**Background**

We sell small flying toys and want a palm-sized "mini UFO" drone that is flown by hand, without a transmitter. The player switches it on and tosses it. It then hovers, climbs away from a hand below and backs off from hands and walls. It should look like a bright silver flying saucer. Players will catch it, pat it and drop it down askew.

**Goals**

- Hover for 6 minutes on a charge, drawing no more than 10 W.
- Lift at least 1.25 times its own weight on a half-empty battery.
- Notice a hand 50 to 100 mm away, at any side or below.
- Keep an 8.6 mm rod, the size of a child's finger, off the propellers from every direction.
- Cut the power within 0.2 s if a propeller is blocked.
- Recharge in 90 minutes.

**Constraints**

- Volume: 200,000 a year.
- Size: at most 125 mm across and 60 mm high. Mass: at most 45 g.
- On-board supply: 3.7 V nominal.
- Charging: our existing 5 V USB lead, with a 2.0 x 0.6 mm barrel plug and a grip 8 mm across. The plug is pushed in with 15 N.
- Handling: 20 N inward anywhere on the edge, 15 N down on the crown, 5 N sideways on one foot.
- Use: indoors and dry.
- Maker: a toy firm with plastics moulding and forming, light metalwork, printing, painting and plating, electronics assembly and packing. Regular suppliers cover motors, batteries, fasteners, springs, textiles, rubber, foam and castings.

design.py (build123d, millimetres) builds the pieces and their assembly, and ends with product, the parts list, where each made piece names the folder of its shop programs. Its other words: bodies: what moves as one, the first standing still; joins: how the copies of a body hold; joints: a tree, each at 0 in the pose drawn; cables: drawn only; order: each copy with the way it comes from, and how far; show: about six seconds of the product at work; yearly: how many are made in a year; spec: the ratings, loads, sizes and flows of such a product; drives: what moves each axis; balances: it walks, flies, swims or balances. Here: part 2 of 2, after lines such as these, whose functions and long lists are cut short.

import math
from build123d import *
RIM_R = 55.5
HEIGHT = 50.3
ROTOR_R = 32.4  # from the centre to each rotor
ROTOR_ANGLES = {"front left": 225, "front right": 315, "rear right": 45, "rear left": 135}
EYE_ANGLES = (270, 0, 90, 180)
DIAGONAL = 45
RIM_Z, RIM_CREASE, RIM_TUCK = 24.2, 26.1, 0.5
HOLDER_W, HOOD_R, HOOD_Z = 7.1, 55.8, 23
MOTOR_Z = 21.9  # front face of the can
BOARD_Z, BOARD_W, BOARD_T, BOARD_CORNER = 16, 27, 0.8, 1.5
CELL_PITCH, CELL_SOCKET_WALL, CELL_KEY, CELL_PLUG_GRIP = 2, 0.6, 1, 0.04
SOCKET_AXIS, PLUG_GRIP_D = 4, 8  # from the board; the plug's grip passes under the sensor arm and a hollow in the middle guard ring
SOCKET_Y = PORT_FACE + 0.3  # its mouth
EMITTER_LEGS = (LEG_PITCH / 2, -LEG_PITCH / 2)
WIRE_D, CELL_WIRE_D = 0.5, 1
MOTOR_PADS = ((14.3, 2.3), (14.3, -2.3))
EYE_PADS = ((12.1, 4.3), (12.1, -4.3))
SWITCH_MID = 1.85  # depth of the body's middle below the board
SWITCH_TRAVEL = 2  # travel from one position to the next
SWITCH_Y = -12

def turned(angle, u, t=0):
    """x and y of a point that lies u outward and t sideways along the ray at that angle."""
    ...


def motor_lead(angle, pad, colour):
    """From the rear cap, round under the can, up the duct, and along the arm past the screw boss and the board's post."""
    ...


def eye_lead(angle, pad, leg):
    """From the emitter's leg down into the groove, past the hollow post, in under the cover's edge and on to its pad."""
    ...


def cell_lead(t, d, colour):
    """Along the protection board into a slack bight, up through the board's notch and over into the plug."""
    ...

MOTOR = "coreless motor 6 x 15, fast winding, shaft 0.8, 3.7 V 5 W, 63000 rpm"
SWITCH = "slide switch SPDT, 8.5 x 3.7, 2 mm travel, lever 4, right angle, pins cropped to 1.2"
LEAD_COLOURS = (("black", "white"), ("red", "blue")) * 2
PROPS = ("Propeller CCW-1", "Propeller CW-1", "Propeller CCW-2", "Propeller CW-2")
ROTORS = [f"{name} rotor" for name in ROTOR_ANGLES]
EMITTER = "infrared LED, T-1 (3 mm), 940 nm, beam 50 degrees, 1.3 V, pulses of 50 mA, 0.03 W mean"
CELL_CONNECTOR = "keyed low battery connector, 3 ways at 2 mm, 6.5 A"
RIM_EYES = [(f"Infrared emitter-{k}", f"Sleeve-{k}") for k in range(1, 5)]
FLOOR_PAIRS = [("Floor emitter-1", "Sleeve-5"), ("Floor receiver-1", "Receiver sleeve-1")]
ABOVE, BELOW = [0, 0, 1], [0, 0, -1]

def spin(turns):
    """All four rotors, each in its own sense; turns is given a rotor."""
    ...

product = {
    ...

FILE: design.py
    "pieces": {
        "Frame": {"folder": "frame", "material": "ABS", "finish": "chrome"},
        "Cover": {"folder": "cover", "material": "ABS", "finish": "chrome"},
        "Dome": {"folder": "dome", "material": "ABS", "finish": "chrome"},
        "Propeller CCW": {"folder": "propeller_ccw", "material": "PP", "finish": "black plastic"},
        "Propeller CW": {"folder": "propeller_cw", "material": "PP", "finish": "black plastic"},
        "Sleeve": {"folder": "sleeve", "material": "TPE", "finish": "black rubber"},
        "Receiver sleeve": {"folder": "receiver_sleeve", "material": "TPE", "finish": "black rubber"},
        "Cell pad": {"folder": "cell_pad", "material": "foam", "finish": "black foam"},
        "Control board": {"folder": "control_board", "material": "FR4", "finish": "green"},
        "Motor can": {"bought": MOTOR, "material": "steel, nickel plated", "finish": "nickel", "grams": 1.6},
        "Motor shaft": {"bought": MOTOR, "material": "stainless steel", "finish": "steel", "grams": 0.087},
        "Infrared emitter": {"bought": EMITTER + ", legs clipped to 3", "material": "epoxy", "finish": "clear", "grams": 0.07},
        "Floor emitter": {"bought": EMITTER + ", legs clipped to 8", "material": "epoxy", "finish": "clear", "grams": 0.08},
        "Floor receiver": {"bought": "infrared receiver 38 kHz, T-1 (3 mm), 3 V 0.4 mA, legs clipped to 8", "material": "epoxy", "finish": "black plastic", "grams": 0.08},
        "Top receiver": {"bought": "infrared receiver 38 kHz, T-1 3/4 (5 mm), 3 V 0.4 mA", "material": "epoxy", "finish": "black plastic", "grams": 0.25},
        "Switch body": {"bought": SWITCH, "material": "zinc steel", "finish": "zinc steel", "grams": 0.24},
        "Switch lever": {"bought": SWITCH, "material": "pom", "finish": "black plastic", "grams": 0.04},
        "Charge socket": {"bought": "DC barrel socket 2.0 x 0.6, for boards, with two anchor legs, 5 V 1 A", "material": "pbt", "finish": "black plastic", "grams": 0.3},
        "Cell socket": {"bought": CELL_CONNECTOR + ", header for boards", "material": "nylon", "finish": "white plastic", "grams": 0.08},
        "Cell plug": {"bought": CELL_CONNECTOR + ", plug crimped on the leads", "material": "nylon", "finish": "white plastic", "grams": 0.1},
        "Cell": {"bought": "lithium polymer pouch cell 101624, 10 x 16 x 26 with its 8 A protection board and 10 k thermistor, 3.7 V, 300 mAh, 25 C, three leads",
                 "material": "foil pouch, lithium polymer", "finish": "silver foil", "grams": 7.7},
        "Screw": {"bought": "TAPPING 1.4x5"},
    },
    "bodies": {
        "frame": ["Frame-1"],
        **{rotor: [f"Motor shaft-{k + 1}", PROPS[k]] for k, rotor in enumerate(ROTORS)},
        "switch": ["Switch lever-1"],
    },
    "joins": [
        *[[f"Motor can-{k}", "Frame-1", "press"] for k in range(1, 5)],
        *[[PROPS[k], f"Motor shaft-{k + 1}", "press"] for k in range(4)],
        *[[cup, "Frame-1", "press"] for sensor, cup in RIM_EYES],
        *[[sensor, cup, "press"] for sensor, cup in RIM_EYES + FLOOR_PAIRS],
        *[[part, "Control board-1", "solder"] for part in ("Top receiver-1", "Floor emitter-1", "Floor receiver-1", "Switch body-1", "Charge socket-1", "Cell socket-1")],
        ["Cell plug-1", "Cell socket-1", "press"],
        *[["Cell pad-1", part, "glue"] for part in ("Cell-1", "Frame-1")],  # double-sided foam tape
    ],
    "joints": [
        *[{"name": rotor, "type": "hinge", "on": "frame", "moves": rotor, "at": [*turned(angle, ROTOR_R), MOTOR_Z], "axis": BELOW if k % 2 else ABOVE}
          for k, (rotor, angle) in enumerate(zip(ROTORS, ROTOR_ANGLES.values()))],
        {"name": "power", "type": "slide", "on": "frame", "moves": "switch", "at": [0, SWITCH_Y, BOARD_Z - SWITCH_MID], "axis": [-1, 0, 0], "range": [0, SWITCH_TRAVEL]},
    ],
    # 17,000 rpm/V, 0.56 mN m/A, 0.75 ohm. Hover: 35,000 rpm, 0.45 mN m, 0.85 A. Full throttle on a half-empty cell: 42,000 rpm, 0.63 mN m, 1.2 A,
    # and 15 gf a rotor, which is 1.4 times the weight in all after a tenth is lost in the cage. Peak, from standstill: 2 mN m, 3.6 A in the winding
    # and 2.6 A from the cell. U1 holds the sum at 6 A, so two rotors have their peak at once, and all four run up together with 1.5 mN m
    "drives": [{"joint": rotor, "by": [f"Motor can-{k + 1}", f"Motor shaft-{k + 1}"], "rated": 0.0006, "peak": 0.002, "speed": 252000} for k, rotor in enumerate(ROTORS)],
    "balances": True,
    # Rails
    #   VBAT  3.7 V, 2.5 A hovering, 5.4 A at full throttle and 6 A at most: the cell (7.5 A), by two 24 AWG leads to the keyed plug J1
    #   VSW   VBAT behind the switch SW1, 25 mA: the regulator, and the gate drive of Q5
    #   VM    VBAT behind the main MOSFET Q5 (7.7 milliohms): the motors and the emitters
    #   +3V0  3.0 V, 25 mA: regulator U3; controller U1, inertial sensor U2, the lamps, and both receivers behind a filter of 100 ohms and 4.7 uF
    #   VUSB  5 V, 0.3 A (1 C): the charge socket J2; charger U4, which feeds VBAT, lights D13 until the cell is full, and waits while the cell's
    #         thermistor (the third lead) is under 0 or over 45 C. It tells U1 that the lead is in, and U1 then keeps the rotors still
    # Loads and inputs
    #   motors, 1.35 A each at full throttle: M1 to M4, low-side MOSFETs Q1 to Q4 (5.7 A) with flyback diodes; two 32 AWG leads in each arm
    #   current: the shunt R20 (10 milliohms) in the cell's return. U1 reads it every millisecond and shortens the pulses at 6 A; a jammed rotor
    #         adds 2 A or more to what the throttle should draw, and after 0.1 s of that, in which the motor warms by 2 K, all four are cut
    #   rim emitters, 50 mA pulses in turn: D8 to D11, MOSFETs Q6 to Q9; two wires in each sensor arm's groove
    #   floor emitter D12 (Q10), floor receiver U6 and top receiver U5: on their own legs
    #   stop: SW1 cuts the controller and, through Q5, the motors from the cell; there are no brakes or encoders
    "cables": [
        *[motor_lead(angle, pad, colour) for angle, colours in zip(ROTOR_ANGLES.values(), LEAD_COLOURS) for pad, colour in zip(MOTOR_PADS, colours)],
        *[eye_lead(angle, pad, leg) for angle in EYE_ANGLES for pad, leg in zip(EYE_PADS, EMITTER_LEGS)],
        *[cell_lead(k * CELL_PITCH, d, colour) for k, d, colour in ((1, CELL_WIRE_D, "red"), (0, WIRE_D, "yellow"), (-1, CELL_WIRE_D, "black"))],
    ],
    # Motors and rim eyes are soldered to the board on the bench, with no cell on it, as on toys of this kind. Every seat is open upward, so that
    # this harness is lowered into the frame as one. The cell is plugged in last
    "order": [
        {"put": ["Frame-1"]},
        {"put": ["Cell pad-1"], "from": ABOVE, "travel": 30},
        {"put": ["Cell-1"], "from": ABOVE, "travel": 30},
        *[{"group": f"rim eye {k}", "steps": [{"put": [cup]}, {"put": [sensor], "from": [*turned(angle, 1), 0], "travel": 12}]}
          for k, (angle, (sensor, cup)) in enumerate(zip(EYE_ANGLES, RIM_EYES), 1)],
        {"group": "electronics", "steps": [
            {"put": ["Control board-1"]},
            {"put": ["Cell socket-1", "Top receiver-1"], "from": ABOVE, "travel": 10},
            {"put": ["Switch body-1", "Switch lever-1"], "from": BELOW, "travel": 10},
            {"put": ["Charge socket-1"], "from": BELOW, "travel": 10},
            *[step for k, (sensor, cup) in enumerate(FLOOR_PAIRS, 1) for step in (
                {"group": f"floor eye {k}", "steps": [{"put": [cup]}, {"put": [sensor], "from": BELOW, "travel": 16}]},
                {"put": [f"@floor eye {k}"], "from": BELOW, "travel": 10})]]},
        {"put": ["@electronics", *[f"@rim eye {k}" for k in range(1, 5)], *[f"Motor {part}-{k}" for k in range(1, 5) for part in ("can", "shaft")]], "from": ABOVE, "travel": 30},
        {"put": ["Cell plug-1"], "from": ABOVE, "travel": 3},
        {"put": ["Cover-1"], "from": ABOVE, "travel": 20},
        {"put": [f"Screw-{k}" for k in range(1, 5)], "from": BELOW, "travel": 25},
        {"put": list(PROPS), "from": ABOVE, "travel": 12},
        {"put": ["Dome-1"], "from": ABOVE, "travel": 20},
        {"put": [f"Screw-{k}" for k in range(5, 9)], "from": BELOW, "travel": 35},
    ],
    "show": [
        {"move": {"power": SWITCH_TRAVEL}, "seconds": 0.5},
        {"light": True, "seconds": 0.5},
        {"move": spin((2, 2, 2, 2)), "seconds": 1.2},  # tossed: the rotors run up
        {"move": spin((7, 7, 7, 7)), "seconds": 1.5, "steady": True},  # hover
        {"move": spin((13, 13, 11, 11)), "seconds": 1.3, "steady": True},  # a hand in front: the front pair speeds up and it backs away
        {"move": spin((18, 18, 16, 16)), "seconds": 1, "steady": True},  # a hand below: it climbs
    ],
    "spec": {
        "size": [111, 111, 50],
        "grams": 34.5,
        "volts": 3.7,
        "watts": 10,
        "run_hours": 0.1,
        "loads": [  # caught by the rim at an eye and between eye and screw, patted on the crown, set down askew on one foot, and plugged in
            {"on": "Frame-1", "newtons": 20, "way": [-1, 0, 0], "at": [HOOD_R, 0, RIM_CREASE - 1]},
            {"on": "Frame-1", "newtons": 20, "way": [*turned(DIAGONAL / 2, -1), 0], "at": [*turned(DIAGONAL / 2, RIM_R), RIM_CREASE]},
            {"on": "Dome-1", "newtons": 15, "way": BELOW, "at": [0, 0, HEIGHT]},
            {"on": "Frame-1", "newtons": 5, "way": [1, 0, 0], "at": [*turned(DIAGONAL, ROTOR_R), 0]},
            {"on": "Charge socket-1", "newtons": 15, "way": [0, -1, 0], "at": [0, SOCKET_Y, BOARD_Z - SOCKET_AXIS]},
        ],
    },
}
